**Background**

Inspection crews, farms and robotics groups want to move instruments or loads over grass, gravel and building sites without building a vehicle first. We will sell them a radio-controlled tracked robot platform: a driving chassis with batteries and transmitter. The buyer adds the deck.

**Goals**

- Carry 45 kg continuously and 113 kg for short moves.
- Reach at least 6 km/h on the level.
- With 45 kg aboard, turn on the spot, climb short 15 degree ramps, and stay put on them with the power off.
- Run two hours on a charge at an average draw of 660 W.
- Stop and hold by itself if the radio link fails. One hand-operated switch on the machine must isolate it.
- Tracks must stay properly tensioned in the field, with hand tools at most.

**Constraints**

- Volume: 10 a year.
- Cost: USD 5,000 each to build, including any tooling.
- Size over everything: 1,050 mm long, 750 mm wide, 400 mm high. At least 70 mm free under the belly between the tracks.
- Mass: 68 kg ready to drive, plus 0.7 kg for the transmitter.
- Supply: 24 V, charged in place by the customers' 24 V, 10 A chargers.
- Payload fixing: customers' decks use M10 bolts. Provide four fixings, any one of which can take the whole short-term load of 1,110 N.
- Environment: outdoors, with showers, mud, dust and wet grass. Expect kerb strikes, with the loaded machine landing on one end of one track.

---

## Budgets and load cases

Two hours at 660 W is 1,320 Wh. Two lithium iron phosphate batteries of 12.8 V and 60 Ah hold 2 × 12.8 V × 60 Ah = 1,536 Wh, and weigh about 14 kg. Sealed lead-acid batteries of the same size cost several times less, but they weigh 33 kg, which would make the machine 78 kg, and give less than their nominal 1,320 Wh at a two-hour rate. With 12 kg of gearmotors and 10 kg of tracks, bought parts take 36 kg of the 68 kg. I estimate 59 kg in all.

The gearmotors may yet grow heavier, so I reckon the loads with the full 68 kg. That gives two weights: 1,110 N with 45 kg aboard and 1,780 N with 113 kg. The hard cases are a turn on the spot, which drags the tracks sideways, and 1,780 N landing on one end wheel.

## Fitting batteries and motors between the tracks

Motors lying across the machine come first to mind. Each is 284 mm long with its brake, so two need 568 mm. At the 750 mm width limit, 152 mm tracks leave 446 mm. Right-angle worm gearmotors lie lengthwise instead, with both drive wheels on one line.

Batteries side by side are 276 mm wide and do not fit the 220 mm between the rails. Standing on the rails, they would lift the master switch's lever from 361 to 408 mm, over the limit. In line they sit in a 148 mm tray between the rails, with their tops at 303 mm. Up to the ends of their brakes, the motors overlap the rear battery by 122 mm. Moving the batteries clear of them would push the frame at least 72 mm out ahead of the tracks, where it would meet kerbs first.

## Rolling the weight along the belt

A fixed plastic shoe on the lower run is cheaper than rollers. At a friction of 0.25 it would drag 280 N, while the motors push 195 N continuously. Three axles a side, 180 mm apart, carry two 70 mm HDPE rollers each, outside the belt's lug rows. They run with bronze bushes on 14 mm stainless axles.

The axles hang from a 50 mm tube inside each track, held by two 30 mm aluminium outriggers. In a turn with 113 kg, each outrigger sees 445 N upward and 312 N sideways at the ground. Its weakest section is the 24 mm spigot: 445 N × 25 mm + 312 N × 110 mm = 45 N m, or 33 MPa. If a beam rests on its front rollers alone, the nearer spigot takes 2 × 305/235 = 2.6 times that, or 87 MPa with the load centred. Welded 6061 keeps about 110 MPa; a 19.8 mm spigot would see 155.

## Driving the lugs

Ten machines a year do not pay for a track mould, so I buy an endless corded belt with 37 pitches of 58 mm. A 269 mm disc, 25 mm thick, runs between its lugs. Five stainless pins through each drive disc push both lug rows. The disc's pitch is 58.4 mm, slightly over the belt's, so that each pin enters clear of its lug.

The wheels overhang. An outboard bearing would need structure outside the track, adding width and blocking track changes. A peak 54 N m at 138 mm radius pulls 390 N. With 200 N allowed in the slack run, the shaft sees about 800 N, 42 mm from its shoulder. That is 34 N m, or 70 MPa in 17 mm. A kerb landing counts double, as a sudden load, and alone gives 310 MPa. The outer gearbox bearing then carries 2 × 1,780 N × 160/100 = 5.7 kN, over a 6004's static rating of about 5 kN, so stronger gearmotors are needed.

The drive hub is 7075, because the key presses hard on it. HDPE creeps under bolts, so aluminium sleeves in the discs take the clamping.

## Torque where it is needed

Each motor gives 13.5 N m continuously at 135 rpm, and 54 N m at the controller's 60 A limit. A 20 A breaker limits the time above about 19 N m.

- Level, 45 kg, 10% rolling drag: 110 N, or 8 N m a side.
- 15 degree ramp: 290 + 110 N, or 28 N m a side.
- Turn on the spot, friction 0.7: 0.7 × 1,110 N × 120 mm mean arm = 93 N m. Over the 508 mm between tracks this asks 25 N m a side, or 33 N m with rolling drag.

Ramps and turns are thus short-time duty. A motor for them continuously would be heavier and dearer.

## Tensioning by screw

A spring tensioner adjusts itself but adds parts. Here two 5 mm cheek plates straddle each rail and carry the idler's steel stub axle. A screw moves them 25 mm back or 8 mm forward, and two M8 bolts clamp them through slots. Axle nut and tie nut bear on spacers slightly longer than the rail is wide, so they stay tight during adjustment.

A sudden load counts double. A kerb landing thus puts 2 × 1,780 N × 89 mm = 317 N m on the 20 mm axle, or about 400 MPa. That would bend plain C45, so the axle is quenched and tempered 42CrMo4, which keeps 750 MPa. The idler's outer bearing gets 2 × 1,780 N × 53.5/32 = 6.0 kN. This is too much for a 6004, so the idlers run on 6204 bearings, rated at about 6.5 kN.

## A frame of one tube size

Rails, cross tubes and roller beams are 50 × 50 mm 6061 tube, with 4 mm walls in the rails and 2.5 mm in the rest. The same tubes in steel would add over 7 kg. A sudden kerb landing on an idler stresses the rail most at its load boss: 2 × 1,780 N × 177 mm = 630 N m, or 95 MPa if the boss's holes are taken as open. Walls of 2.5 mm would see 134 MPa, above the welded 110. The wheel stands 119 mm outboard of the rail's middle, and the twist from this has still to be added. The motors sit on a 6 mm sheet cradle whose side flanges meet welded caps on the rear tube, in line with the rails' outer walls. Four welded bosses offer M10 threads 25 mm deep.

Two of the bosses stand in the rails and two in the rear tube, 35 mm behind the last roller. There 1,110 N on one of them makes 39 N m. The chassis holds its front down with 580 N × 185 mm = 107 N m, taken from its centre of mass to that roller. Bosses on the cradle, 167 mm behind the roller, would make 185 N m and lift the front. The electronics box therefore stands behind the rear bosses, on three posts of the cradle.

## Making ten a year

No piece we make needs a mould or die of its own. Tubes are sawn and drilled, and the rails' slots milled; sheet parts are laser-cut and, where needed, bent, which asks for plain flanges and open corners. Hubs, axles, rollers and pins are turned from bar. Discs are milled from HDPE sheet, both kinds from one basic shape. Axle blocks are milled, then reamed after welding.

## Power, signals and stopping

The 16 mm² battery circuit has a 125 A fuse on each battery and a 125 A master switch. The batteries are bought for use in series, with 120 A protection circuits. The controller's 2 × 60 A and the brakes' 1 A make 121 A, so batteries with a higher limit must be found. Motor leads are 6 mm². Charging enters by a keyed plug and a 15 A fuse. The controller lies in a closed, gasketed box between the gearboxes, its leads in sleeved grommets.

A small board opens the spring brakes only while radio pulses and the controller's ready signal are present. It closes them at once on a fault. Its supply comes from the battery side of the master switch through an auxiliary contact, so turning motors cannot hold the brakes open.

## Building and servicing

The frame is welded first. Cheeks, idler hubs, electronics box, gearmotors and wheels follow, then rollers. The tracks go on with the idlers drawn back and their discs unbolted. Batteries drop in after them, under one bar on two M6 rods, so they come out with the tracks in place.

## Check against the brief

Not yet in the model that follows, and holding up its release: the stronger gearmotors and thicker spigots asked for below, and batteries with a higher current limit.

- **Size:** met. 941 × 660 × 361 mm, measured to the switch lever.
- **Belly clearance:** met, 78 mm under the lowest bolt ends.
- **Mass:** met, about 59 kg against 68 kg. Stronger gearmotors may add 8 kg at most.
- **Speed:** met. 15 × 58 mm × 135 rpm = 7.0 km/h.
- **45 kg continuously:** met on the level, 8 of 13.5 N m.
- **Turns and ramps with 45 kg:** with the load centred, the torque is there for short times. With all of it on one fixing, a turn may bring one drive to its 54 N m limit; the stronger gearmotors must leave torque in hand here. How long the breakers allow is to be tested.
- **113 kg:** straight driving with a centred load needs 12 N m, just inside the rating. A turn on the spot may ask 53 N m of the 54, so use wide turns. With a beam on its front rollers alone, the spigots see 87 MPa of the welded 110 from a centred load, but 87 × 1,185/890 = 116 MPa with all of it on one rail fixing. They must be made thicker: 26 mm would bring this to 91 MPa.
- **Holding on a ramp:** to be tested. It takes 20 N m a wheel; a 2 N m brake through 32:1 would give 64, but the bought brake's torque has still to be confirmed.
- **Two hours at 660 W:** met by the sums. The 1,320 Wh are 86% of the batteries' 1,536 Wh. A run in the cold is to be tested.
- **Payload fixings:** M10 met; a load test of each remains. On the level the front stays down with 1,110 N on one rear fixing, 39 N m against 107. Heavy loads are still best spread, for the drives' sake. Tall decks tip sooner; how high a deck may be on ramps is to be worked out.
- **Loss of radio:** to be tested; the board's firmware is still to be written.
- **Kerb landings:** missed by the sums, and to be tested, above all the cheek plates' clamping, which holds by friction. Rails, idler axles and idler bearings are sized for a sudden load, which doubles the loaded weight; a hard drop adds to it. The gearmotor's shaft then sees 310 MPa, and its outer bearing 5.7 kN against a rating of about 5. Gearmotors must be bought whose shaft and bearing withstand it, which adds mass. To be worked out before release: the cheeks' grip, the rails' twist, the motor cradle under a landing on its drive wheel, and the belt's pull on the idler bearings, which have only 8% to spare.
- **Isolating switch and charging:** the switch is met, as it parts controller and brake board from the batteries; the fused charging leads, and the fused brake lead up to the switch, stay live. Charging is to be tested, because the customers' chargers may be set for lead-acid. Customers must be asked for their charging voltages, to compare with the batteries' limits.
- **Weather:** to be tested, as is the controller's temperature in its unvented box.
- **Field tensioning:** to be tested. The spanner must reach the clamp bolts through the 13 mm between cheek plate and track.
- **Cost:** not costed. Wheelchair gearmotors, a bought belt and tool-free processes serve it; the lithium pack and the stronger gearmotors must be priced against it.

design.py (build123d, millimetres) builds the pieces and their assembly, and ends with product, the parts list, where each made piece names the folder of its shop programs. Its other words: bodies: what moves as one, the first standing still; joins: how the copies of a body hold; joints: a tree, each at 0 in the pose drawn; stops: copies that meet at the end of a range; couples: gears, screws, belts and cables; rolls: how it runs on the floor; cables: drawn only; order: each copy with the way it comes from, and how far; show: about six seconds of the product at work; along: threaded on before the wire is fixed; beside: lies by the product; carries: the load of its use; yearly: how many are made in a year; spec: the ratings, loads, sizes and flows of such a product; drives: what moves each axis; tools: tool points with their payload. Part 1 of 3:

FILE: design.py
"""Radio-controlled tracked platform: welded aluminium frame, two wheelchair gearmotors, two 60 Ah lithium batteries."""
import math

from build123d import *


# Axes. +x is the idler end, +y the left side.
AXIS_Z = 166
WHEELBASE = 634
DRIVE_X, IDLER_X = -WHEELBASE / 2, WHEELBASE / 2
TRACK_Y = 254
SIDES = {"right": -1, "left": 1}
DRIVE_ANGLE = {-1: -9, 1: 91}  # first drive pin, up from +x
IDLER_ANGLE = {-1: 101, 1: 67}  # first hub bolt

# Track
TRACK_W, BELT_T, TRACK_BARS = 152, 10, 37
EDGE_W, EDGE_DROP = 8, 2  # the running face falls away outside the rollers
CORD = 5  # depth of the cords under the running face; a glass-fibre rod lies across them in each bar
FLATTENED = 0.05  # the tread that carries the robot
FIRST_BAR = 34  # ahead of the drive axis, on the upper run
TREAD_H, TREAD_ROOT = 9, 3  # bars and centre blocks are level, so that the ground bears under the rollers
TREAD_BEVEL, SHOULDER_R = 10, 7
BAR_FOOT, BAR_TOP, BAR_R = 37, 19, 10
BLOCK_FOOT, BLOCK_TOP, BLOCK_W, BLOCK_R = 44, 31, 28, 5
LUG_H, LUG_FOOT, LUG_TOP, LUG_R, LUG_IN, LUG_OUT, LUG_LEAD = 20, 27, 5, 3, 14, 33.5, 3

# Wheels
DISC_D, DISC_T, DISC_EYE = 269, 25, 14  # the wheel's pitch is 0.8% over the track's, so that each pin enters clear of its lug
DISC_Y = TRACK_Y - DISC_T / 2  # inner face, on the hub's flange
TURN_RUN = math.pi * (DISC_D + 2 * CORD)  # the way driven in one turn: 15 pitches of 58.4
RIM_R, RIM_HOLES, RIM_HOLE_D = 122, 15, 6.8
HUB_BOLT_R, HUB_BOLTS, DRIVE_PINS = 51, 5, 5
PILOT_D, PILOT_H, PILOT_PLAY, RECESS_H = 57, 4, 0.1, 6
FLANGE_D, FLANGE_T, HUB_FILLET = 122, 6.5, 3
PIN_OUT = 22.5  # the drive pins stand this far out of each face, so that their heads clear the lugs
PIN_D, PIN_FLATS, PIN_HEAD, PIN_TIP_D, PIN_TIP_L = 12, 13, 5, 8, 5
PIN_PRESS, PIN_GROOVE, PIN_PLAY = 0.08, (11.5, 1.1), 0.2  # pressed through the disc, with a circlip DIN 471 for 12 on each side
PIN_RECESS_D, PIN_RECESS = 20, 2  # the circlips lie under the disc's faces, clear of the lugs
PIN_CLIP_OFF = DISC_T / 2 - PIN_RECESS + PIN_PLAY
HUB_SLEEVE, DISC_NIP = (8.5, 12), 0.1  # bore, outside, a push fit; the hub bolts nip the disc by this much, then seat on the sleeves
DRIVE_HUB_D, DRIVE_HUB_L = 42, 26.5  # it is clamped with 50 N m against a 300 HV washer on the shaft's shoulder
NUT_WELL_D, NUT_WELL = 28, 22  # room for the shaft nut in the drive disc
IDLER_HUB_D, IDLER_HUB_L, HUB_LIP, HUB_LIP_D = 59, 52, 4, 41
BEARING_BORE, BEARING_D, BEARING_W = 20, 47, 14  # 6204-2RS C3; a kerb landing puts 6.0 kN on the outer one
BEARING_GAP = 18
BEARING_SEAT_D, JOURNAL_D = 46.98, 19.99  # N7 for the turning outer rings, g6 for the standing inner ones
BEARING_Y = DISC_Y - IDLER_HUB_L + HUB_LIP
BEARING_SPAN = 2 * BEARING_W + BEARING_GAP
INNER_SLEEVE, OUTER_SLEEVE = (20.2, 25), (42, 46.8)  # bore, outside
BORE_GROOVE = (49.5, 1.85)  # DIN 472 for 47
AXLE_GROOVE = (19, 1.3)  # DIN 471 for 20
ROLLER_GROOVE = (13.4, 1.1)  # DIN 471 for 14
LEAD_IN = 0.5

# Frame
TUBE, WALL, TUBE_R = 50, 2.5, 3
RAIL_WALL, RAIL_R = 4, 4.5  # the rails take the kerb landings
FRAME_Z, FRAME_HALF = 91, 160
FRAME_TOP, TUBE_Z, RAIL_Y = FRAME_Z + TUBE, FRAME_Z + TUBE / 2, FRAME_HALF - TUBE / 2
FRONT_X = 395
MIDDLE_X, REAR_X = -115, -225
RAIL_FROM, RAIL_TO = REAR_X + TUBE / 2, FRONT_X - TUBE / 2
OUTRIGGER_X, OUTRIGGER_Z, OUTRIGGER_D = (-135, 100), 109.5, 30
OUTRIGGER_HOLE, SPIGOT_HOLE, SPIGOT_D = 30.2, 24.2, 24  # the whole bar goes through the rail, its spigot through the beam
RAIL_VENT_X, RAIL_VENT_D = -39, 5
CROSS_VENT_X = -10  # the two cross tubes that are welded shut have the same vent in their underside
BOSS_D, BOSS_HOLE, BOSS_THREAD, BOSS_CORE, BOSS_THREAD_L = 20, 20.2, 10, 8.5, 25  # four M10 fixings for the payload
RAIL_BOSS_X, REAR_BOSS_Y = 140, 64  # the rear two stand in the rear tube, between the motors
CRUSH_SLEEVE, CRUSH_HOLE = (7, 12), 12.2  # bore, outside; where a bolt crosses a tube
BEAM_X, BEAM_L, BEAM_Z, BEAM_SLOPE = -10, 356, 100, 38
CRADLE_T, CRADLE_R, CRADLE_L, CRADLE_LIP_W, CRADLE_TAB = 6, 9, 122, 276, 15
CRADLE_X, CRADLE_ROOT, CRADLE_H = REAR_X - TUBE / 2, 47, 36  # the flanges are deepest at the weld
REAR_HALF = FRAME_HALF - CRADLE_T  # a welded cap on each end of the rear tube ties the cradle's flange to the rail
TRAY_T, TRAY_R, TRAY_W, TRAY_H = 3, 4, 148, 38
TRAY_L = FRONT_X - MIDDLE_X - TUBE
TRAY_X = (FRONT_X + MIDDLE_X) / 2
TRAY_WINDOW = (160, 70)  # drains the tray
CLEAR = {3: 3.4, 4: 4.5, 6: 6.6, 8: 9}

# Rollers
ROLLER_D, ROLLER_W, ROLLER_EDGE, ROLLER_PITCH = 70, 28, 2, 180
ROLLER_X = [BEAM_X + k * ROLLER_PITCH for k in (-1, 0, 1)]
ROLLER_Z = TREAD_H + BELT_T + ROLLER_D / 2
ROLLER_OFF = 53  # from the track's middle
BUSH_BORE, BUSH_D, BUSH_L, BUSH_FLANGE, BUSH_T = 14, 20, 14, 26, 3
ROLLER_BORE, END_PLAY = 19.8, 0.5
ROLLER_SHIM = (14.05, 20, 1)  # DIN 988, between the turning bush and its circlip
ROLLER_AXLE_D, ROLLER_AXLE_L = 13.95, 149
CLIP_OFF = ROLLER_OFF + ROLLER_W / 2 + BUSH_T + 0.2 + ROLLER_SHIM[2]
AXLE_BLOCK_W = 20  # round under the axle, where the lugs pass
AXLE_BLOCK_L = 2 * (ROLLER_OFF - ROLLER_W / 2 - BUSH_T - END_PLAY)
AXLE_BLOCK_RISE = BEAM_Z - TUBE / 2 - ROLLER_Z
SCREW_BOSS_DROP, SCREW_BOSS_W, SCREW_BOSS_R = 17, 16, 6  # the set screw's boss lies between the lug rows, 18 clear of the belt
SET_SCREW_L = 8

# Tensioners; places are measured from the idler's axis
CHEEK_T = 5
CHEEK_OUTLINE = [(-74, -74, 5), (40, -74, 5), (40, -12, 12), (-4, 40, 26), (-74, 16, 10)]  # x, z, corner radius
TIE_AT = (31, -19)
CLAMP_AT = [(-48, -50), (20, -50)]
SLACK, TAKE_UP = 25, 8  # take-up for a long or stretched track
CLAMP_SLEEVE, SLOT_W = (9, 16), 16.5  # bore, outside
CLAMP_HOLE = 10.5  # takes a self-clinching M8 nut in the inner cheek
CLAMP_NIP = 0.2  # the cheeks squeeze the rail by this much, then seat on the sleeves
IDLER_AXLE_D, COLLAR_D, COLLAR_FLATS, AXLE_THREAD_L = 20, 26, 22, 26
AXLE_SHANK_D, AXLE_SHANK_L, AXLE_END, AXLE_RELIEF = 19.95, TUBE + 2 * CHEEK_T - 1.5, 4, (13, 3)
COLLAR_L = BEARING_Y - FRAME_HALF - CHEEK_T
FLATS_AT, FLATS_L = 13, 14
SPACER, TIE_SLEEVE = (20.2, 30), (7, 10)  # bore, outside
SPACER_L = TUBE + 0.08  # both are faced just over the rail's width, so that axle nut and tie nut stay tight while the cheeks slide
TENSION_NUT_X, TENSION_NUT_D, TRUNNION_HOLE, TRUNNION_D, TRUNNION_L = -56, 18, 12, 11.7, 4.5
TENSION_NUT_L = TUBE - 0.4
TENSION_LUG_X, TENSION_LUG = -116, (12, 30, 40)
TENSION_PITCH, TENSION_PLAY = 1.25, 0.1

# Gearmotor, about its output axis and the middle of its case
MOTOR_Y, WORM_RISE, RATIO = 120, 36, 32
FOOT_DROP = AXIS_Z - FRAME_Z - CRADLE_T
FOOT_HOLES = [(x, y) for x in (-38, 38) for y in (-26, 8)]
SHAFT_D, SHAFT_SHOULDER, SHAFT_THREAD, SHAFT_END = 17, 92, 124, 142.5
KEY_W, KEY_L, KEY_AT, KEY_SEAT, KEYWAY_TO = 6, 25, 108, 5, 11.3
OUTPUT_BEARINGS, SEAL_AT = (-32, 68), 80
OUTPUT_BEARING_D, OUTPUT_BEARING_W = 42, 12  # 6004
ARMATURE_BEARINGS = (-46, 57, 274)
MOTOR_D, CAN_FROM, CAN_TO, BRUSH_AT, BELL_TO, BRAKE_TO = 90, 66, 228, 256, 284, 350

# Batteries (group 22NF) and their hold-down
BATTERY_L, BATTERY_W, BATTERY_H, PAD_T = 229, 138, 207, 2
BATTERY_X = [TRAY_X + k * TRAY_L / 4 for k in (-1, 1)]
BATTERY_Z = FRAME_Z + TRAY_T + PAD_T
BATTERY_TOP = BATTERY_Z + BATTERY_H
LID_H, LID_NOTCH, LID_NOTCH_X = 24, (3, 4, 14), -26
END_PANEL, END_PANEL_DEPTH, END_PANEL_FOOT = (78, 118), 3, 8  # width at its top and at its foot
END_NUB, END_NUB_Y, END_NUB_Z = (3, 10, 4), 45, 123
POST_X, POST_Y, POST_H, FUSE_H, LUG_T = 57, -52, 3, 8, 1.5
FUSE_EYE, FUSE_BUSH_T = 8.4, 1.5
BARREL_D, BARREL_FROM, BARREL_TO = 10, 14, 40  # lug's barrel in its shrink sleeve
PLUS_ANGLE, MINUS_ANGLE = (226, 180), (0, 168)  # the way each lead leaves
# Red boot: its hood's sections (x, width, bottom, top; cut off at the lid), and its nose (radius, x)
HOOD_ROWS = [(-37, 22, -2, 21), (-33, 33, -6, 25), (-23, 41, -10, 28), (-9, 44, -11, 29), (5, 42, -11, 29), (17, 36, -9, 27), (26, 26, -6, 23), (34, 12, 1, 13)]
HOOD_ROUND, HOOD_LEAN, HOOD_WALL = 0.34, 12, 2  # corner radius as a part of the section's lesser side; the sides lean in
HOOD_NOSE = [(6.5, 26), (6.6, 35), (8, 42), (6.6, 48), (4.8, 53)]
PLUS_LUG_W, POWER_LEAD_D = 15, 8
BARREL_RISE = BARREL_D / 2 + 0.5
PLUS_LEAD_Z, MINUS_LEAD_Z = POST_H + FUSE_H + LUG_T - BARREL_RISE, POST_H + BARREL_RISE  # on a fuse the lug lies barrel down
SEAT_PAD = (215, 126)
HOLD, HOLD_WALL, HOLD_R, HOLD_FROM, HOLD_TO = 25, 2, 2.5, -110, 410
PAD_SQUEEZE = 0.3
HOLD_Z = BATTERY_TOP + PAD_T - PAD_SQUEEZE
HOLD_PAD = (196, 20)
FRONT_ROD_X, ROD_L = 397, 240
REAR_ROD_X = -101
INSERT_L, INSERT_W, INSERT_H = 46, 20, 20
TIE_X, CHARGE_AT = 150, (265, -49, BATTERY_TOP + 16)  # the charging plug lies on the front black boot's nose

# Switch plate
PLATE_X, PLATE_L, PLATE_W, PLATE_T, PLATE_R = -110, 90, 134, 3, 4
PLATE_Z = HOLD_Z + HOLD
PLATE_SCREW_X, COUNTERSINK_D = (-89, -73), 9
MASTER_X, MASTER_HOLE, STUD_Y, MASTER_DEPTH = -131, 19.2, 12, 32
TOGGLE_AT, TOGGLE_HOLE, TOGGLE_PIVOT, TOGGLE_SWING = (-80, 40), 6.2, 6.9, 20
CHARGE_FUSE_AT, BRAKE_FUSE_AT, FUSE_HOLDER = (-97, -50), (-146, -45), (30, 16, 12)
AUX_TAB = (-22, 6, -16)  # the master switch's auxiliary contact
LUG_BOOT, LUG_BOOT_FROM = (9.8, 14, 22), 21  # bore, outside, length

# Electronics box, about the middle of its floor. It is closed: the controller's heat leaves by the walls and the frame.
BOX_X, BOX_L, BOX_W, BOX_H, BOX_T, BOX_R, BOX_LIP = -332, 186, 144, 76, 2, 2, 20
BOX_BASE_W, COVER_SKIRT = 130, 22
COVER_SCREWS = [(x, y) for x in (-82, 82) for y in (-52, 52)]
GASKET, GASKET_WINDOW, GASKET_T, GASKET_HOLE = (180, 136), (148, 116), 3, 7.8  # closed-cell EPDM foam
GASKET_STOP = (4.3, 8, 2)  # bore, outside, and the height that the gasket is squeezed to
COVER_Z = BOX_H + GASKET_STOP[2] + BOX_T
BOX_BOLTS = [(18, -55), (18, 55), (-47, 26.5)]  # each goes through a post on the cradle
CRADLE_POSTS = [(BOX_X + x - CRADLE_X, y) for x, y in BOX_BOLTS]
GROMMET_Y, GROMMET_Z, GROMMET_HOLE = (-42, 0, 42), 25, 25
GROMMET_TAIL = (19, 21, 8)  # bore, outside, length; filled with silicone round the leads
AERIAL_Y, AERIAL_Z, AERIAL_HOLE, AERIAL_D = 48, 22, 12, 1.5
CONTROLLER_X, CONTROLLER_L, CONTROLLER_W = 10, 90, 76
CONTROLLER_HOLES = [(x, y) for x in (-39, 39) for y in (-33, 33)]
TERMINAL_Y, TERMINAL_X, TERMINAL_Z = (-22.5, -13.5, -4.5, 4.5, 13.5, 22.5), 43, 16
CLINCH_HOLE, STANDOFF_HOLE, STANDOFF_H = 5.4, 4.2, 10
BOARD_AT, BOARD_L, BOARD_W, BOARD_T, BOARD_R = (-60, -22), 42, 80, 1.6, 2
BOARD_HOLES, BOARD_HOLE_D = [(x, y) for x in (-8, 16) for y in (-35, 35)], 3.2
BREAKER, BREAKER_X, BREAKER_Y, BREAKER_EAR, BREAKER_EAR_T = (32, 20, 30), -10, 53, -22, 2
BREAKER_TAB, BREAKER_TAB_Z = (8, 6.3, 0.8), (10, 22)
SIGNAL_TAB, SIGNAL_TAB_X = (0.5, 2.8, 6), (-12, -4)  # the breaker's auxiliary contact
# Ways and place of each socket: switch plate, right brake, left brake, controller, receiver. Only the two brakes' plugs are alike
SOCKETS = {"J1": (3, (-8, -20)), "J2": (2, (14, -20)), "J3": (2, (14, 20)), "J4": (5, (-8, 0)), "J5": (4, (-8, 20))}
WAYS = {2: "Two", 3: "Three", 4: "Four", 5: "Five"}
SOCKET_PITCH = 2.5  # JST XH
RECEIVER_AT = (-60, AERIAL_Y)

# Transmitter; places are measured on its face
RADIO_AT, RADIO_TURN, RADIO_LEAN, RADIO_T = (109, -420), 29, 16, 42
RADIO_OUTLINE = [(34, 13), (48, -3), (75, -3), (87, 34), (91, 80), (91, 135), (87, 164), (28, 178)]
GIMBAL_X, GIMBAL_Y, GIMBAL_D = 56, 118, 60
RADIO_FACE = Plane((0, 0, 8), (1, 0, 0), (0, -math.cos(math.radians(RADIO_LEAN)), math.sin(math.radians(RADIO_LEAN))))

# Fasteners
HEXAGON = {6: (10, 4, 5.2), 8: (13, 5.3, 6.8), 12: (18, 7.5, 10.8), 16: (24, 10, 14.8)}  # flats, head, nut
WASHER = {6: (6.4, 12, 1.6), 8: (8.4, 16, 1.6), 12: (13, 24, 2.5), 16: (17, 30, 3)}
LOCK_WASHER = {6: (6.1, 11.8, 1.6), 8: (8.1, 14.8, 2)}  # DIN 127 B
WASHER_T, THIN_NUT_H = WASHER[8][2], 4

UP = (Align.CENTER, Align.CENTER, Align.MIN)
DOWN = (Align.CENTER, Align.CENTER, Align.MAX)


def turned(*profile):
    """A piece revolved about z from its half section (radius, z)."""
    with BuildPart() as piece:
        with BuildSketch(Plane.XZ):
            Polygon(*profile, align=None)
        revolve(axis=Axis.Z)
    return piece.part


def ring(bore, outside, length, edge=0.0):
    with BuildPart() as piece:
        Cylinder(outside / 2, length, align=UP)
        Hole(bore / 2)
        if edge:
            chamfer(piece.edges().filter_by(GeomType.CIRCLE), edge)
    return piece.part


def tube_section(side=TUBE, wall=WALL, radius=TUBE_R):
    with BuildSketch() as section:
        RectangleRounded(side, side, radius)
        RectangleRounded(side - 2 * wall, side - 2 * wall, radius - wall, mode=Mode.SUBTRACT)
    return section.sketch


# ---------------------------------------------------------------- frame

def make_side_rail():
    with BuildPart() as rail:
        with BuildSketch(Plane.YZ.offset(RAIL_FROM)):
            add(tube_section(TUBE, RAIL_WALL, RAIL_R))
        extrude(amount=RAIL_TO - RAIL_FROM)
        with BuildSketch(Plane.XZ):
            with Locations(*[(x, OUTRIGGER_Z - TUBE_Z) for x in OUTRIGGER_X]):
                Circle(OUTRIGGER_HOLE / 2)
            with Locations((RAIL_VENT_X, 0)):
                Circle(RAIL_VENT_D / 2)
            with Locations(*[(IDLER_X + x + (TAKE_UP - SLACK) / 2, 0) for x, _ in CLAMP_AT]):
                SlotOverall(SLACK + TAKE_UP + CLAMP_SLEEVE[1], SLOT_W)  # the clamp sleeves stop at the slots' ends
        extrude(amount=TUBE, both=True, mode=Mode.SUBTRACT)
        with Locations((RAIL_BOSS_X, 0)):
            Hole(BOSS_HOLE / 2)
    return rail.part


def cross_tube(half, holes, vented=False, hole_d=CRUSH_HOLE):
    with BuildPart() as tube:
        with BuildSketch(Plane.XZ):
            add(tube_section())
        extrude(amount=half, both=True)
        with Locations(*holes):
            Hole(hole_d / 2)
        if vented:
            with Locations((CROSS_VENT_X, 0)):
                Cylinder(RAIL_VENT_D / 2, TUBE, align=DOWN, mode=Mode.SUBTRACT)
    return tube.part


def make_front_tube():
    return cross_tube(FRAME_HALF, [(FRONT_ROD_X - FRONT_X, 0)])


def make_middle_tube():
    return cross_tube(FRAME_HALF - TUBE, [(REAR_ROD_X - MIDDLE_X, 0)], vented=True)


def make_rear_tube():
    return cross_tube(REAR_HALF, [(0, s * REAR_BOSS_Y) for s in (-1, 1)], vented=True, hole_d=BOSS_HOLE)


def make_end_cap():
    with BuildPart() as cap:
        with BuildSketch():
            RectangleRounded(TUBE, TUBE, TUBE_R)
        extrude(amount=CRADLE_T)
    return cap.part


def make_crush_sleeve():
    return ring(*CRUSH_SLEEVE, TUBE)


def make_load_boss():
    """Its top face is z = 0."""
    with BuildPart() as boss:
        Cylinder(BOSS_D / 2, TUBE, align=DOWN)
        CounterBoreHole(BOSS_CORE / 2, BOSS_THREAD / 2, BOSS_THREAD_L)  # M10; the core hole drains it
    return boss.part


def make_outrigger():
    """Its shoulder meets the roller beam at z = 0; it is welded to both walls of the rail and of the beam."""
    with BuildPart() as bar:
        Cylinder(OUTRIGGER_D / 2, TRACK_Y - RAIL_Y, align=DOWN)
        Cylinder(SPIGOT_D / 2, TUBE, align=UP)
        ends = bar.edges().filter_by(GeomType.CIRCLE).sort_by(Axis.Z)
        chamfer([ends[0], ends[-1]], LEAD_IN)
    return bar.part


def make_roller_beam():
    run = TUBE * math.tan(math.radians(BEAM_SLOPE))
    with BuildPart() as beam:
        with BuildSketch(Plane.YZ):
            add(tube_section())
        extrude(amount=BEAM_L, both=True)
        with BuildSketch(Plane.XZ):
            Trapezoid(BEAM_L + 2 * run, 2 * TUBE, 90 - BEAM_SLOPE)
            with Locations(*[(x - BEAM_X, OUTRIGGER_Z - BEAM_Z) for x in OUTRIGGER_X]):
                Circle(SPIGOT_HOLE / 2, mode=Mode.SUBTRACT)
        extrude(amount=TUBE, both=True, mode=Mode.INTERSECT)
    return beam.part


def axle_block_face():
    with BuildSketch() as face:
        Circle(AXLE_BLOCK_W / 2)
        Rectangle(AXLE_BLOCK_W, AXLE_BLOCK_RISE, align=(Align.CENTER, Align.MIN))
    return face.sketch


def screw_boss_face():
    with BuildSketch() as face:
        with Locations((0, -SCREW_BOSS_DROP)):
            Rectangle(AXLE_BLOCK_W, SCREW_BOSS_DROP + AXLE_BLOCK_RISE, align=(Align.CENTER, Align.MIN))
        fillet(face.vertices().group_by(Axis.Y)[0], SCREW_BOSS_R)
    return face.sketch


def make_axle_block():
    with BuildPart() as block:
        for face, length in ((axle_block_face(), AXLE_BLOCK_L), (screw_boss_face(), SCREW_BOSS_W)):
            with BuildSketch(Plane.XZ):
                add(face)
            extrude(amount=length / 2, both=True)
        with Locations(Plane.XZ):
            Hole(BUSH_BORE / 2)
        chamfer(block.edges(Select.LAST).filter_by(GeomType.CIRCLE), LEAD_IN)
        with Locations(Plane((0, 0, -SCREW_BOSS_DROP), z_dir=(0, 0, -1))):
            Hole(3, SCREW_BOSS_DROP)  # M6 for the set screw, from below
    return block.part


def make_tension_lug():
    with BuildPart() as lug:
        Box(*TENSION_LUG, align=UP)
        with Locations(Plane.YZ):
            with Locations((0, AXIS_Z - FRAME_TOP)):
                Hole(WASHER[8][0] / 2)
    return lug.part


def channel(width, height, thickness, radius):
    """Section of a bent channel that stands on its web."""
    with BuildSketch() as section:
        Rectangle(width, height, align=(Align.CENTER, Align.MIN))
        fillet(section.vertices().group_by(Axis.Y)[0], radius + thickness)
        with Locations((0, thickness)):
            RectangleRounded(width - 2 * thickness, 2 * height, radius, align=(Align.CENTER, Align.MIN), mode=Mode.SUBTRACT)
    return section.sketch


def cradle_holes():
    return [(DRIVE_X + x - CRADLE_X, s * (MOTOR_Y + y)) for s in (-1, 1) for x, y in FOOT_HOLES]


def make_motor_cradle():
    with BuildPart() as cradle:
        with BuildSketch(Plane.YZ):
            add(channel(2 * FRAME_HALF, CRADLE_ROOT, CRADLE_T, CRADLE_R))
        extrude(amount=-CRADLE_L)
        split(bisect_by=Plane((0, 0, CRADLE_ROOT), z_dir=(CRADLE_H - CRADLE_ROOT, 0, CRADLE_L)), keep=Keep.BOTTOM)
        with BuildSketch(Plane.XZ):
            add(channel(2 * (CRADLE_L + CRADLE_TAB + CRADLE_R + CRADLE_T), CRADLE_H, CRADLE_T, CRADLE_R))
        extrude(amount=CRADLE_LIP_W / 2, both=True)
        split(bisect_by=Plane.YZ, keep=Keep.BOTTOM)
        with Locations(*cradle_holes()):
            Hole(CLEAR[8] / 2)
        with Locations(*CRADLE_POSTS):
            Hole(CRUSH_HOLE / 2)
    return cradle.part


def make_battery_tray():
    with BuildPart() as tray:
        with BuildSketch(Plane.YZ):
            add(channel(TRAY_W, TRAY_H, TRAY_T, TRAY_R))
        extrude(amount=TRAY_L / 2, both=True)
        with BuildSketch():
            with Locations(*[(x - TRAY_X, 0) for x in BATTERY_X]):
                SlotOverall(*TRAY_WINDOW)
        extrude(amount=TRAY_T, mode=Mode.SUBTRACT)
    return tray.part


def make_tube_plug():
    with BuildPart() as plug:
        with BuildSketch():
            RectangleRounded(TUBE, TUBE, TUBE_R)
        extrude(amount=5)
        fillet(plug.edges().group_by(Axis.Z)[-1], 2)
        with BuildSketch():
            RectangleRounded(TUBE - 2 * WALL - 2.4, TUBE - 2 * WALL - 2.4, 0.5)
        extrude(amount=-17)
        with BuildSketch(*[Plane.XY.offset(-3.7 * k) for k in (1, 2, 3, 4)]):
            RectangleRounded(TUBE - 2 * WALL + 0.08, TUBE - 2 * WALL + 0.08, 0.55)  # the ribs are drawn as the tube bends them back
        extrude(amount=0.9)
        Box(39.4, 39.4, 17, align=DOWN, mode=Mode.SUBTRACT)
    return plug.part


# ---------------------------------------------------------------- track, wheels and rollers

def track_line(out):
    """The closed line that lies so far outside the track's running face; it starts above the drive wheel."""
    wheels = [(DRIVE_X, AXIS_Z, DISC_D / 2), (IDLER_X, AXIS_Z, DISC_D / 2),
              (ROLLER_X[-1], ROLLER_Z, ROLLER_D / 2), (ROLLER_X[0], ROLLER_Z, ROLLER_D / 2)]
    pairs = list(zip(wheels, wheels[1:] + wheels[:1]))
    normals = [math.atan2(b[1] - a[1], b[0] - a[0]) + math.acos((a[2] - b[2]) / math.dist(a[:2], b[:2])) for a, b in pairs]

    def on(wheel, angle):
        return wheel[0] + (wheel[2] + out) * math.cos(angle), 0, wheel[1] + (wheel[2] + out) * math.sin(angle)

    edges = []
    for (a, b), here, then in zip(pairs, normals, normals[1:] + normals[:1]):
        middle = here - (here - then) % math.tau / 2
        edges += [Edge.make_line(on(a, here), on(b, here)), Edge.make_three_point_arc(on(b, here), on(b, middle), on(b, then))]
    return edges


def ridge(foot, top, root, crown, radius):
    """A section that narrows from its root to its rounded crown."""
    with BuildSketch() as section:
        Polygon(*both_sides(sorted([(foot / 2, root), (top / 2, crown)], key=lambda p: p[1])), align=None)
        fillet(section.vertices().filter_by_position(Axis.Y, crown - 0.1, crown + 0.1), radius)
    return section.sketch


def track_pitch():
    """One tread bar with its centre block, and the two lugs behind it; the cords lie at z = 0."""
    root, crown = BELT_T - CORD - TREAD_ROOT, BELT_T - CORD + TREAD_H
    with BuildPart() as pitch:
        with BuildSketch(Plane.XZ):
            add(ridge(BAR_FOOT, BAR_TOP, root, crown, BAR_R))
        extrude(amount=TRACK_W / 2, both=True)
        with BuildSketch(Plane.YZ):  # the bar's ends run out toward the edges
            add(ridge(TRACK_W - 1, TRACK_W - 2 * TREAD_BEVEL, root, crown, SHOULDER_R))
        extrude(amount=BAR_FOOT, both=True, mode=Mode.INTERSECT)
        with BuildSketch(Plane.XZ):
            add(ridge(BLOCK_FOOT, BLOCK_TOP, root, crown, BLOCK_R))
        extrude(amount=BLOCK_W / 2, both=True)
        with BuildSketch(Plane.XZ):
            add(ridge(LUG_FOOT, LUG_TOP, 1 - CORD, -CORD - LUG_H, LUG_R))
        extrude(amount=LUG_OUT, both=True)
        with BuildSketch(Plane.YZ):  # the wheels' way between the lugs
            Polygon(*both_sides([(LUG_IN + LUG_LEAD, -CORD - LUG_H), (LUG_IN, 1 - CORD)]), align=None)
        extrude(amount=LUG_FOOT, both=True, mode=Mode.SUBTRACT)
    return pitch.part


def make_track():
    line = track_line(CORD)
    pitch, planes = sum(edge.length for edge in line) / TRACK_BARS, []
    for k in range(TRACK_BARS):
        run = FIRST_BAR + k * pitch
        for edge in line:
            if 0 <= run < edge.length:
                way = edge % (run / edge.length)
                planes.append(Plane(edge @ (run / edge.length), way, way.cross(Vector(0, 1, 0))))
            run -= edge.length
    start = Plane(line[0] @ 0, (0, 1, 0), (1, 0, 0))
    with BuildPart() as track:
        with BuildSketch(start):
            Polygon(*both_sides([(TRACK_W / 2 - EDGE_W, -CORD), (TRACK_W / 2, EDGE_DROP - CORD), (TRACK_W / 2, BELT_T - CORD)]), align=None)
        sweep(path=Wire(line))
        with Locations(*planes):
            add(track_pitch())
        split(bisect_by=Plane.XY.offset(FLATTENED))
    return track.part


def make_idler_disc():
    """The hub's face is z = 0."""
    with BuildPart() as disc:
        Cylinder(DISC_D / 2, DISC_T, align=UP)
        Cylinder(PILOT_D / 2, RECESS_H, align=UP, mode=Mode.SUBTRACT)
        chamfer(disc.edges().group_by(Axis.Z)[0].sort_by(SortBy.RADIUS)[0], LEAD_IN)
        Hole(DISC_EYE / 2)
        with PolarLocations(HUB_BOLT_R, HUB_BOLTS):
            Hole(HUB_SLEEVE[1] / 2)
        with PolarLocations(RIM_R, RIM_HOLES):
            Hole(RIM_HOLE_D / 2)
    return disc.part


def make_drive_disc():
    with BuildPart() as disc:
        add(make_idler_disc())
        Cylinder(NUT_WELL_D / 2, NUT_WELL, align=UP, mode=Mode.SUBTRACT)
        with PolarLocations(RIM_R, DRIVE_PINS):
            Hole(PIN_D / 2)  # every third hole is opened for a drive pin
        with BuildSketch(Plane.XY, Plane.XY.offset(DISC_T - PIN_RECESS)):
            with PolarLocations(RIM_R, DRIVE_PINS):
                Circle(PIN_RECESS_D / 2)
        extrude(amount=PIN_RECESS, mode=Mode.SUBTRACT)
    return disc.part


def make_drive_pin():
    """One tooth of the drive wheel, for both lug rows; the disc's middle is z = 0."""
    reach, radius = DISC_T / 2 + PIN_OUT, (PIN_D + PIN_PRESS) / 2
    with BuildPart() as pin:
        with BuildSketch(Plane.XY.offset(reach)):
            RegularPolygon(PIN_FLATS / 2, 6, major_radius=False)
        extrude(amount=PIN_HEAD)
        with Locations((0, 0, reach)):
            Cone(PIN_D / 2 + PIN_HEAD, PIN_D / 2, PIN_HEAD, align=UP, mode=Mode.INTERSECT)
        Cylinder(radius, 2 * reach)
        with Locations((0, 0, -reach)):
            Cone(PIN_TIP_D / 2, radius, PIN_TIP_L, align=DOWN)
        with BuildSketch(Plane.XY.offset(PIN_CLIP_OFF), Plane.XY.offset(-PIN_CLIP_OFF - PIN_GROOVE[1])):
            Circle(PIN_D)
            Circle(PIN_GROOVE[0] / 2, mode=Mode.SUBTRACT)
        extrude(amount=PIN_GROOVE[1], mode=Mode.SUBTRACT)
    return pin.part


def make_hub_sleeve():
    return ring(*HUB_SLEEVE, DISC_T - DISC_NIP)


def hub_blank(barrel, length):
    """Barrel, flange and pilot; the disc seats on z = 0."""
    with BuildPart() as hub:
        Cylinder(barrel / 2, length, align=DOWN)
        Cylinder(FLANGE_D / 2, FLANGE_T, align=DOWN)
        Cylinder((PILOT_D - PILOT_PLAY) / 2, PILOT_H, align=UP)
        rims = hub.edges().filter_by(GeomType.CIRCLE)
        chamfer(rims.group_by(Axis.Z)[0] + rims.group_by(Axis.Z)[-1] + rims.group_by(SortBy.RADIUS)[-1], LEAD_IN)
        fillet(hub.edges().filter_by(GeomType.CIRCLE).filter_by_position(Axis.Z, -FLANGE_T - 0.1, -FLANGE_T + 0.1).sort_by(SortBy.RADIUS)[0], HUB_FILLET)
        with PolarLocations(HUB_BOLT_R, HUB_BOLTS):
            Hole(WASHER[8][0] / 2)
    return hub.part


def make_drive_hub():
    with BuildPart() as hub:
        add(hub_blank(DRIVE_HUB_D, DRIVE_HUB_L))
        Hole(SHAFT_D / 2)
        chamfer(hub.edges().filter_by(GeomType.CIRCLE).group_by(Axis.Z)[0].sort_by(SortBy.RADIUS)[0], LEAD_IN)
        Box(KEYWAY_TO, KEY_W, 2 * DRIVE_HUB_L, align=(Align.MIN, Align.CENTER, Align.CENTER), mode=Mode.SUBTRACT)  # DIN 6885 keyway
    return hub.part


def make_idler_hub():
    seat = HUB_LIP - IDLER_HUB_L
    with BuildPart() as hub:
        add(hub_blank(IDLER_HUB_D, IDLER_HUB_L))
        Hole(HUB_LIP_D / 2)
        with Locations((0, 0, seat)):
            Cylinder(BEARING_SEAT_D / 2, IDLER_HUB_L + PILOT_H, align=UP, mode=Mode.SUBTRACT)  # seat for two 6204 bearings
        chamfer(hub.edges().filter_by(GeomType.CIRCLE).group_by(Axis.Z)[-1].sort_by(SortBy.RADIUS)[0], LEAD_IN)
        with Locations((0, 0, seat + BEARING_SPAN)):
            Cylinder(BORE_GROOVE[0] / 2, BORE_GROOVE[1], align=UP, mode=Mode.SUBTRACT)
    return hub.part


def make_inner_sleeve():
    return ring(*INNER_SLEEVE, BEARING_GAP, LEAD_IN)


def make_outer_sleeve():
    return ring(*OUTER_SLEEVE, BEARING_GAP, LEAD_IN)


def make_axle_spacer():
    return ring(*SPACER, SPACER_L, LEAD_IN)


def make_idler_axle():
    """The collar bears on the outer cheek at z = 0."""
    with BuildPart() as axle:
        Cylinder(COLLAR_D / 2, COLLAR_L, align=UP)
        Cylinder(JOURNAL_D / 2, COLLAR_L + BEARING_SPAN + AXLE_END, align=UP)
        Cylinder(AXLE_SHANK_D / 2, AXLE_SHANK_L, align=DOWN)
        ends = axle.edges().filter_by(GeomType.CIRCLE).sort_by(Axis.Z)
        chamfer([ends[0], ends[-1]], LEAD_IN)
        with Locations((0, 0, -AXLE_SHANK_L)):
            Cylinder(AXLE_RELIEF[0] / 2, AXLE_RELIEF[1], align=DOWN)
        with Locations((0, 0, -AXLE_SHANK_L - AXLE_RELIEF[1])):
            Cylinder(8, AXLE_THREAD_L - AXLE_RELIEF[1], align=DOWN)  # M16
        chamfer(axle.edges().sort_by(Axis.Z)[0], 1.5)
        with BuildSketch(Plane.XY.offset(COLLAR_L + BEARING_SPAN)):
            Circle(COLLAR_D / 2)
            Circle(AXLE_GROOVE[0] / 2, mode=Mode.SUBTRACT)
        extrude(amount=AXLE_GROOVE[1], mode=Mode.SUBTRACT)
        with Locations(*[(s * (COLLAR_FLATS + COLLAR_D) / 2, 0, FLATS_AT) for s in (-1, 1)]):
            Box(COLLAR_D, COLLAR_D, FLATS_L, mode=Mode.SUBTRACT)  # spanner flats
    return axle.part


def cheek_face():
    with BuildSketch() as face:
        Polygon(*[(x, z) for x, z, _ in CHEEK_OUTLINE], align=None)
        for x, z, radius in CHEEK_OUTLINE:
            fillet(face.vertices().sort_by_distance((x, z, 0))[0], radius)
        with Locations(TIE_AT):
            Circle(CLEAR[6] / 2, mode=Mode.SUBTRACT)
        with Locations((TENSION_NUT_X, 0)):
            Circle(TRUNNION_HOLE / 2, mode=Mode.SUBTRACT)
    return face.sketch


def make_cheek_plate():
    with BuildPart() as cheek:
        extrude(cheek_face(), CHEEK_T)
        Hole(IDLER_AXLE_D / 2)
        with Locations(*CLAMP_AT):
            Hole(CLAMP_HOLE / 2)
    return cheek.part


def make_tie_sleeve():
    return ring(*TIE_SLEEVE, SPACER_L)


def make_clamp_sleeve():
    return ring(*CLAMP_SLEEVE, TUBE - CLAMP_NIP)


def make_tension_nut():
    with BuildPart() as nut:
        Cylinder(TRUNNION_D / 2, TENSION_NUT_L + 2 * TRUNNION_L)
        chamfer(nut.edges().filter_by(GeomType.CIRCLE), LEAD_IN)
        Cylinder(TENSION_NUT_D / 2, TENSION_NUT_L)
        with Locations(Plane.YZ):
            Hole(4)  # M8
    return nut.part


def make_roller():
    with BuildPart() as roller:
        Cylinder(ROLLER_D / 2, ROLLER_W)
        fillet(roller.edges().filter_by(GeomType.CIRCLE), ROLLER_EDGE)
        Hole(ROLLER_BORE / 2)
        chamfer(roller.edges(Select.LAST).filter_by(GeomType.CIRCLE), LEAD_IN)
    return roller.part


def make_roller_axle():
    with BuildPart() as axle:
        Cylinder(ROLLER_AXLE_D / 2, ROLLER_AXLE_L)
        chamfer(axle.edges().filter_by(GeomType.CIRCLE), LEAD_IN)
        with BuildSketch(Plane.XY.offset(CLIP_OFF), Plane.XY.offset(-CLIP_OFF - ROLLER_GROOVE[1])):
            Circle(BUSH_D / 2)
            Circle(ROLLER_GROOVE[0] / 2, mode=Mode.SUBTRACT)
        extrude(amount=ROLLER_GROOVE[1], mode=Mode.SUBTRACT)
    return axle.part


def make_roller_bush():
    with BuildPart() as bush:
        Cylinder(BUSH_D / 2, BUSH_L - BUSH_T, align=DOWN)
        Cylinder(BUSH_FLANGE / 2, BUSH_T, align=UP)
        Hole(BUSH_BORE / 2)
        rims = bush.edges().filter_by(GeomType.CIRCLE).group_by(Axis.Z)
        chamfer(rims[0] + rims[-1], 0.4)
    return bush.part


# ---------------------------------------------------------------- bought gearmotor

def worm_plane(x):
    return Plane((x, 0, WORM_RISE), (0, 1, 0), (1, 0, 0))


def make_left_gear_case():
    with BuildPart() as case:
        with BuildSketch(Plane.XZ) as side:
            Circle(46)
            with Locations((2, WORM_RISE)):
                RectangleRounded(108, 44, 10)
            with Locations((0, -FOOT_DROP)):
                Rectangle(50, 40, align=(Align.CENTER, Align.MIN))
        extrude(side.sketch, 26, both=True)
        with Locations((0, -6, -FOOT_DROP)):
            Box(96, 62, 18, align=UP)  # foot
        with Locations(worm_plane(CAN_FROM)):
            Cylinder(MOTOR_D / 2, 12, align=DOWN)  # motor flange
        with Locations(Plane.ZX):
            Cylinder(40, 64)  # side covers
            Cylinder(27, 37, align=DOWN)
            Cone(34, 26, SEAL_AT + 8, align=UP)  # nose
            Cylinder(34, 36, mode=Mode.SUBTRACT)  # grease room
        with Locations(Plane.ZX.offset(OUTPUT_BEARINGS[0])):
            Cylinder(OUTPUT_BEARING_D / 2, SEAL_AT - OUTPUT_BEARINGS[0], align=UP, mode=Mode.SUBTRACT)
            Cylinder(17.5, SHAFT_END, align=UP, mode=Mode.SUBTRACT)
        with Locations(worm_plane(ARMATURE_BEARINGS[0])):
            Cylinder(14, CAN_TO, align=UP, mode=Mode.SUBTRACT)
            Cylinder(11, 2, align=DOWN, mode=Mode.SUBTRACT)
        with Locations(Plane.ZX.offset(OUTPUT_BEARINGS[0])):
            Cylinder(17.5, 1.5, align=DOWN, mode=Mode.SUBTRACT)
        with Locations(*[(x, y, -FOOT_DROP) for x, y in FOOT_HOLES]):
            Cylinder(4, 18, align=UP, mode=Mode.SUBTRACT)  # M8
    return case.part


def make_right_gear_case():
    with BuildPart() as case:
        mirror(make_left_gear_case(), about=Plane.XZ)
    return case.part


def make_output_shaft():
    """Shaft and worm wheel, whose teeth are not drawn"""
    with BuildPart() as shaft:
        add(turned((0, OUTPUT_BEARINGS[0]), (10, OUTPUT_BEARINGS[0]), (10, -20), (12.5, -20), (12.5, -9), (27.8, -9), (27.8, 9), (12.5, 9),
                   (12.5, OUTPUT_BEARINGS[1]), (10, OUTPUT_BEARINGS[1]), (10, SHAFT_SHOULDER), (SHAFT_D / 2 - 0.01, SHAFT_SHOULDER),
                   (SHAFT_D / 2 - 0.01, SHAFT_THREAD - LEAD_IN), (SHAFT_D / 2 - LEAD_IN, SHAFT_THREAD), (6, SHAFT_THREAD),
                   (6, SHAFT_END - 1), (5, SHAFT_END), (0, SHAFT_END)))
        with BuildSketch(Plane.YZ.offset(KEY_SEAT)):
            with Locations((0, KEY_AT)):
                SlotOverall(KEY_L, KEY_W, rotation=90)
        extrude(amount=KEY_W, mode=Mode.SUBTRACT)
    return shaft.part


def make_output_seal():
    """Lip seal 20 x 35 x 7, DIN 3760; its lip presses on the shaft."""
    return turned((9.75, 1), (10.8, 0), (12, 0), (12, 5.5), (16, 5.5), (16, 0), (17.6, 0), (17.6, 7), (10.5, 7), (10.5, 3))


def make_armature():
    """Worm, shaft, wound core and commutator."""
    first, second, third = ARMATURE_BEARINGS
    return turned((0, first), (6, first), (6, first + 8), (8, first + 8), (8, second), (6, second), (6, 84), (22, 84), (27, 98), (30, 98),
                  (30, 198), (27, 198), (22, 214), (8, 214), (8, 242), (15, 242), (15, 268), (8, 268), (8, third), (6, third), (6, 312), (0, 312))


def make_motor_can():
    with BuildPart() as can:
        add(ring(MOTOR_D - 6, MOTOR_D, CAN_TO - CAN_FROM))
        with BuildSketch(Plane.XY.offset(28)):  # four ferrite magnets
            Circle(MOTOR_D / 2 - 2)
            Circle(31, mode=Mode.SUBTRACT)
            with PolarLocations(0, 2, angular_range=180):
                Rectangle(MOTOR_D, 14, mode=Mode.SUBTRACT)
        extrude(amount=108)
    return can.part


def make_brush_bell():
    with BuildPart() as bell:
        Cylinder(MOTOR_D / 2, BELL_TO - CAN_TO, align=UP)
        fillet(bell.edges().sort_by(Axis.Z)[-1], 3)
        Cylinder(MOTOR_D / 2 - 4, ARMATURE_BEARINGS[2] - CAN_TO, align=UP, mode=Mode.SUBTRACT)
        Cylinder(14, ARMATURE_BEARINGS[2] - CAN_TO + 8, align=UP, mode=Mode.SUBTRACT)
        Hole(11)
        for way in (Vector(1, 0, 0), Vector(0, 1, 0)):
            holder = Plane((0, 0, BRUSH_AT - CAN_TO), (0, 0, 1), way)
            with Locations(holder.offset(15.1)):
                Box(16, 9, 28, align=UP)  # brush in its guide
            with Locations(holder.offset(41)):
                Cylinder(13, 14, align=UP)
            with Locations(holder.offset(55)):
                Cylinder(10, 2, align=UP)  # cap
            with Locations(holder.offset(57)):
                Box(14, 2, 3, mode=Mode.SUBTRACT)
    return bell.part


def make_motor_brake():
    with BuildPart() as brake:
        Cylinder(41, BRAKE_TO - BELL_TO, align=UP)
        fillet(brake.edges().sort_by(Axis.Z)[-1], 8)
        Cylinder(6.2, 34, align=UP, mode=Mode.SUBTRACT)
        with Locations((0, 0, 34)):
            Cylinder(37, BRAKE_TO - BELL_TO - 39, align=UP, mode=Mode.SUBTRACT)  # room under the cover
    return brake.part


def make_brake_lever():
    with BuildPart() as lever:
        Cylinder(8, 22, align=UP)
        with BuildSketch(Plane.XY.offset(14)):
            with Locations((17, 0)):
                SlotOverall(50, 14)
        extrude(amount=4)
        with Locations((36, 0, 4)):
            Cylinder(4.5, 40, align=UP)
    return lever.part


def make_parallel_key():
    with BuildPart() as key:
        with BuildSketch():
            SlotOverall(KEY_L, KEY_W)
        extrude(amount=KEY_W)
        chamfer(key.edges().group_by(Axis.Z)[0] + key.edges().group_by(Axis.Z)[-1], 0.3)
    return key.part


# ---------------------------------------------------------------- batteries, hold-down and switches

def make_battery():
    with BuildPart() as battery:
        with BuildSketch():
            RectangleRounded(BATTERY_L - 3, BATTERY_W - 3, 5)
        extrude(amount=BATTERY_H - LID_H)
        end = (BATTERY_L - 3) / 2
        with BuildSketch(Plane.YZ.offset(-end), Plane.YZ.offset(end - END_PANEL_DEPTH)):  # sunk end panels
            Polygon(*both_sides([(END_PANEL[1] / 2, END_PANEL_FOOT), (END_PANEL[0] / 2, BATTERY_H - LID_H)]), align=None)
        extrude(amount=END_PANEL_DEPTH, mode=Mode.SUBTRACT)
        with Locations((0, 0, END_NUB_Z)):
            with GridLocations(2 * end - END_NUB[0], 2 * END_NUB_Y, 2, 2):
                Box(*END_NUB)
        with BuildSketch(Plane.XY.offset(BATTERY_H)):
            RectangleRounded(BATTERY_L, BATTERY_W, 6)  # lid
        extrude(amount=-LID_H)
        fillet(battery.edges().group_by(Axis.Z)[-1], 2)
        with Locations(*[(s * BATTERY_L / 2, 0, BATTERY_H - LID_H) for s in (-1, 1)]):
            Box(14, 60, 12, align=UP, mode=Mode.SUBTRACT)  # finger grips
        with Locations(*[(LID_NOTCH_X, s * BATTERY_W / 2, BATTERY_H) for s in (-1, 1)]):
            Box(*LID_NOTCH, align=DOWN, mode=Mode.SUBTRACT)
        with Locations(*[(s * POST_X, POST_Y, BATTERY_H + POST_H) for s in (-1, 1)]):
            Cylinder(8, POST_H, align=DOWN)
            Cylinder(3, 13, align=DOWN, mode=Mode.SUBTRACT)  # M6 terminals
    return battery.part


def make_terminal_fuse():
    with BuildPart() as fuse:
        with BuildSketch():
            RectangleRounded(20, 20, 3)
            Circle(FUSE_EYE / 2, mode=Mode.SUBTRACT)
        extrude(amount=FUSE_H)
    return fuse.part


def make_fuse_bush():
    """Keeps the terminal bolt off lug and fuse, so that all current passes through the fuse."""
    with BuildPart() as bush:
        Cylinder(7, FUSE_BUSH_T, align=UP)
        Cylinder(FUSE_EYE / 2 - 0.1, LUG_T + FUSE_H - 0.5, align=DOWN)
        Hole(3.1)
    return bush.part


def cable_lug(eye, width):
    with BuildPart() as lug:
        with BuildSketch():
            with Locations((7, 0)):
                SlotOverall(BARREL_FROM + width, width)
            Circle(eye / 2, mode=Mode.SUBTRACT)
        extrude(amount=LUG_T)
        with Locations(Plane((BARREL_FROM, 0, BARREL_RISE), z_dir=(1, 0, 0))):
            Cylinder(BARREL_D / 2, BARREL_TO - BARREL_FROM, align=UP)
    return lug.part


def boot(outline, height, edge, axis_z):
    """A hood that stands on the battery's lid; its slit nose clips over the lug's barrel."""
    nose = outline[0][0]
    with BuildPart() as hood:
        with BuildSketch() as plan:
            Polygon(*outline, *[(x, -y) for x, y in reversed(outline)], align=None)
            fillet(plan.vertices(), edge + 2)
        extrude(amount=height)
        fillet(hood.edges().group_by(Axis.Z)[-1], edge)
        with Locations(Plane((nose - 2, 0, axis_z), z_dir=(1, 0, 0))):
            Cylinder(BARREL_D / 2 + 2.5, BARREL_TO + 6 - nose, align=UP)
        with BuildSketch():
            offset(plan.sketch, -2)
        extrude(amount=height - 2, mode=Mode.SUBTRACT)
        with BuildSketch(Plane.YZ):
            with Locations((0, axis_z)):
                Circle(BARREL_D / 2)
                Rectangle(BARREL_D - 1.2, axis_z, align=(Align.CENTER, Align.MAX))
        extrude(amount=2 * BARREL_TO, mode=Mode.SUBTRACT)
    return hood.part


def hood_body(rows, wall=0):
    with BuildPart() as body:
        for x, width, bottom, top in rows:
            half, lean = width / 2 - wall, ((top - bottom) / 2 - wall) * math.tan(math.radians(HOOD_LEAN))
            with BuildSketch(Plane.YZ.offset(x)) as section:
                Polygon(*both_sides([(half + lean, bottom + wall), (half - lean, top - wall)]), align=None)
                fillet(section.vertices(), HOOD_ROUND * min(width, top - bottom) - wall)
        loft()
    return body.part


def make_red_boot():
    """A dipped hood that tapers into its lead; the slit nose clips over the lug's barrel."""
    with BuildPart() as hood:
        add(hood_body(HOOD_ROWS))
        with BuildSketch(Plane((0, 0, PLUS_LEAD_Z), (0, 0, 1), (0, 1, 0))):
            with BuildLine():
                Spline(*HOOD_NOSE)
                Polyline(HOOD_NOSE[-1], (0, HOOD_NOSE[-1][1]), (0, HOOD_NOSE[0][1]), HOOD_NOSE[0])
            make_face()
        revolve(axis=Axis((0, 0, PLUS_LEAD_Z), (1, 0, 0)))
        add(hood_body(HOOD_ROWS[1:-1], HOOD_WALL), mode=Mode.SUBTRACT)
        split(bisect_by=Plane.XY)
        Box(BARREL_FROM + PLUS_LUG_W / 2 + 1, PLUS_LUG_W + 1, POST_H + FUSE_H + LUG_T + 0.5, align=(Align.MIN, Align.CENTER, Align.MIN), mode=Mode.SUBTRACT)
        for bore, reach in ((BARREL_D, BARREL_TO + 1), (POWER_LEAD_D, 2 * BARREL_TO)):
            with BuildSketch(Plane.YZ):
                with Locations((0, PLUS_LEAD_Z)):
                    Circle(bore / 2)
                    Rectangle(bore - 1.2, PLUS_LEAD_Z, align=(Align.CENTER, Align.MAX))
            extrude(amount=reach, mode=Mode.SUBTRACT)
    return hood.part


def make_black_boot():
    return boot([(33, 13), (-4, 22), (-32, 20)], 25, 2, MINUS_LEAD_Z)

def make_charge_plug():
    with BuildPart() as plug:
        Box(22, 16, 9, align=UP)
        chamfer(plug.edges().filter_by(Axis.X).group_by(Axis.Y)[0], 2.5)  # keyed side
        with Locations(*[Plane((11, y, 4.5), z_dir=(1, 0, 0)) for y in (-3.6, 3.6)]):
            Hole(1.8, 8)
    return plug.part


def make_fuse_holder():
    with BuildPart() as holder:
        Box(*FUSE_HOLDER, align=DOWN)
        fillet(holder.edges().filter_by(Axis.X), 2)
    return holder.part


def make_seat_pad():
    with BuildPart() as pad:
        with BuildSketch():
            RectangleRounded(*SEAT_PAD, 5)
            SlotOverall(*TRAY_WINDOW, mode=Mode.SUBTRACT)
        extrude(amount=PAD_T)
    return pad.part


def make_bar_pad():
    with BuildPart() as pad:
        with BuildSketch():
            RectangleRounded(*HOLD_PAD, 2)
        extrude(amount=PAD_T)
    return pad.part


def make_hold_down_bar():
    with BuildPart() as bar:
        with BuildSketch(Plane.YZ.offset(HOLD_FROM)):
            add(tube_section(HOLD, HOLD_WALL, HOLD_R))
        extrude(amount=HOLD_TO - HOLD_FROM)
        split(bisect_by=Plane((HOLD_TO - HOLD / 2, 0, 0), z_dir=(1, 0, 1)), keep=Keep.BOTTOM)  # the mitre opens the way to the nut
        with Locations((FRONT_ROD_X, 0, 0), (REAR_ROD_X, 0, 0)):
            Cylinder(CLEAR[6] / 2, HOLD, align=DOWN, mode=Mode.SUBTRACT)
        with Locations(*[(x, 0, 0) for x in PLATE_SCREW_X]):
            Cylinder(CLEAR[4] / 2, HOLD, align=UP, mode=Mode.SUBTRACT)
    return bar.part


def make_bar_insert():
    """Tapped block in the bar's rear end, for the rod and the switch plate."""
    with BuildPart() as insert:
        Box(INSERT_L, INSERT_W, INSERT_H, align=(Align.MIN, Align.CENTER, Align.MAX))
        with Locations((REAR_ROD_X - HOLD_FROM, 0)):
            Hole(3)  # M6
        with Locations(*[(x - HOLD_FROM, 0) for x in PLATE_SCREW_X]):
            Hole(2)  # M4
    return insert.part


def switch_plate_face():
    with BuildSketch() as face:
        RectangleRounded(PLATE_L, PLATE_W, PLATE_R)
        with Locations((MASTER_X - PLATE_X, 0)):
            Circle(MASTER_HOLE / 2, mode=Mode.SUBTRACT)
        with Locations((TOGGLE_AT[0] - PLATE_X, TOGGLE_AT[1])):
            Circle(TOGGLE_HOLE / 2, mode=Mode.SUBTRACT)
    return face.sketch


def make_switch_plate():
    with BuildPart() as plate:
        extrude(switch_plate_face(), PLATE_T)
        with Locations(*[(x - PLATE_X, 0, PLATE_T) for x in PLATE_SCREW_X]):
            CounterSinkHole(CLEAR[4] / 2, COUNTERSINK_D / 2, counter_sink_angle=90)  # ISO 10642 M4
    return plate.part


def make_master_switch():
    with BuildPart() as switch:
        Cylinder(20, MASTER_DEPTH - 4, align=DOWN)
        fillet(switch.edges().sort_by(Axis.Z)[0], 1.5)
        Cylinder(9.5, 12, align=UP)  # 3/4 inch stem
        Cylinder(4.05, 12, align=UP, mode=Mode.SUBTRACT)
        with Locations((0, 0, -4)):
            Cylinder(7.05, 8.1, mode=Mode.SUBTRACT)
        with Locations(*[(0, s * STUD_Y, -MASTER_DEPTH) for s in (-1, 1)]):
            Cylinder(6, 4, align=UP)
            Cylinder(3, 13, align=UP, mode=Mode.SUBTRACT)  # M6 terminal posts
        with Locations(*[(s * 7.55, 0, 4 - MASTER_DEPTH) for s in (-1, 1)]):
            Box(2, 36, 7, align=DOWN)  # ribs keep the lugs from turning
        with Locations(*[(AUX_TAB[0], s * AUX_TAB[1], AUX_TAB[2]) for s in (-1, 1)]):
            Box(8, 0.8, 4.8)
    return switch.part


def make_master_nut():
    with BuildPart() as nut:
        Cylinder(16, 1.2, align=UP)
        with BuildSketch():
            RegularPolygon(12.5, 6, major_radius=False)
        extrude(amount=5)
        Hole(9.5)
    return nut.part


def make_master_lever():
    with BuildPart() as lever:
        with BuildSketch(Plane.XZ) as blade:
            Polygon((-12, 14), (17, 14), (15, 29), (-10, 32), align=None)
            fillet(blade.vertices().sort_by(Axis.Y)[-2:], 6)
        extrude(amount=4.5, both=True)
        fillet(lever.faces().filter_by(Axis.Y).edges(), 1.5)
        with Locations((0, 0, 12.5)):
            Cylinder(10.5, 6, align=UP)
            Box(4.96, 4.96, 9.5, align=UP, mode=Mode.SUBTRACT)  # tight on the spindle
    return lever.part


def make_master_spindle():
    with BuildPart() as spindle:
        Cylinder(4, 12.5, align=UP)
        Cylinder(7, 8, align=DOWN)  # contact rotor
        Box(5, 5, 21, align=UP)  # square for the lever
    return spindle.part


def make_toggle_switch():
    with BuildPart() as switch:
        Box(13.2, 12.2, 9.7, align=DOWN)
        Cylinder(3, 9, align=UP)  # M6 x 0.75 bush
        with Locations((0, 0, 4.5)):
            Cylinder(2.2, 9, align=UP, mode=Mode.SUBTRACT)
        with Locations((0, 0, -9.7)):
            with GridLocations(4.7, 4.8, 3, 2):
                Box(0.8, 2, 4.2, align=DOWN)  # terminals
    return switch.part


def make_toggle_nut():
    with BuildPart() as nut:
        with BuildSketch():
            RegularPolygon(4, 6, major_radius=False)
            Circle(3, mode=Mode.SUBTRACT)
        extrude(amount=2)
    return nut.part


def make_toggle_lever():
    with BuildPart() as lever:
        Sphere(2.16)
        Cone(1, 1.15, 10, align=UP)
        with Locations((0, 0, 10)):
            Sphere(1.2)
    return lever.part


def make_cable_tie():
    """Round the bar and the leads beside it, between the two pads."""
    with BuildPart() as tie:
        with BuildSketch(Plane.YZ):
            with Locations((-5, HOLD / 2)):
                RectangleRounded(HOLD + 12.6, HOLD + 2.6, HOLD_R + 1.3)
                RectangleRounded(HOLD + 10, HOLD, HOLD_R, mode=Mode.SUBTRACT)
        extrude(amount=2.4, both=True)
        with Locations((0, 8, HOLD + 1)):
            Box(7.9, 8, 5.6, align=UP)
    return tie.part


# ---------------------------------------------------------------- electronics box

def box_floor_holes():
    return ([(x, y, CLEAR[6]) for x, y in BOX_BOLTS] + [(CONTROLLER_X + x, y, CLINCH_HOLE) for x, y in CONTROLLER_HOLES]
            + [(BOARD_AT[0] + x, BOARD_AT[1] + y, STANDOFF_HOLE) for x, y in BOARD_HOLES]
            + [(BREAKER_X + BREAKER_EAR, s * BREAKER_Y, CLINCH_HOLE) for s in (-1, 1)])


def make_box_base():
    with BuildPart() as base:
        with BuildSketch(Plane.XZ):
            with Locations((0, BOX_H / 2)):
                RectangleRounded(BOX_L, BOX_H, BOX_R + BOX_T)
                RectangleRounded(BOX_L - 2 * BOX_T, BOX_H - 2 * BOX_T, BOX_R, mode=Mode.SUBTRACT)
            with Locations((0, BOX_H)):
                Rectangle(BOX_L - 2 * BOX_LIP, BOX_H, mode=Mode.SUBTRACT)
        extrude(amount=BOX_BASE_W / 2, both=True)
        for x, y, d in box_floor_holes():
            with Locations((x, y, BOX_T)):
                Hole(d / 2, BOX_T)
        with Locations(*[(x, y, BOX_H) for x, y in COVER_SCREWS]):
            Hole(CLINCH_HOLE / 2, BOX_T)
        with Locations(*[Plane((BOX_L / 2, y, GROMMET_Z), z_dir=(1, 0, 0)) for y in GROMMET_Y]):
            Hole(GROMMET_HOLE / 2, BOX_T)
        with Locations(Plane((-BOX_L / 2, AERIAL_Y, AERIAL_Z), z_dir=(-1, 0, 0))):
            Hole(AERIAL_HOLE / 2, BOX_T)
    return base.part


def make_box_side():
    """Closes a side of the base; the seam is welded tight and dressed flat under the gasket."""
    with BuildPart() as side:
        with BuildSketch():
            RectangleRounded(BOX_L, BOX_H, BOX_R + BOX_T)
        extrude(amount=BOX_T)
    return side.part


def make_box_gasket():
    with BuildPart() as gasket:
        with BuildSketch():
            RectangleRounded(*GASKET, BOX_R)
            RectangleRounded(*GASKET_WINDOW, BOX_R, mode=Mode.SUBTRACT)
            with Locations(*COVER_SCREWS):
                Circle(GASKET_HOLE / 2, mode=Mode.SUBTRACT)
        extrude(amount=GASKET_T)
    return gasket.part


def make_box_cover():
    """Its top face is z = 0."""
    with BuildPart() as cover:
        with BuildSketch(Plane.YZ):
            add(channel(BOX_W, COVER_SKIRT, BOX_T, BOX_R), rotation=180)
        extrude(amount=BOX_L / 2, both=True)
        with Locations(*COVER_SCREWS):
            Hole(CLEAR[4] / 2)
    return cover.part
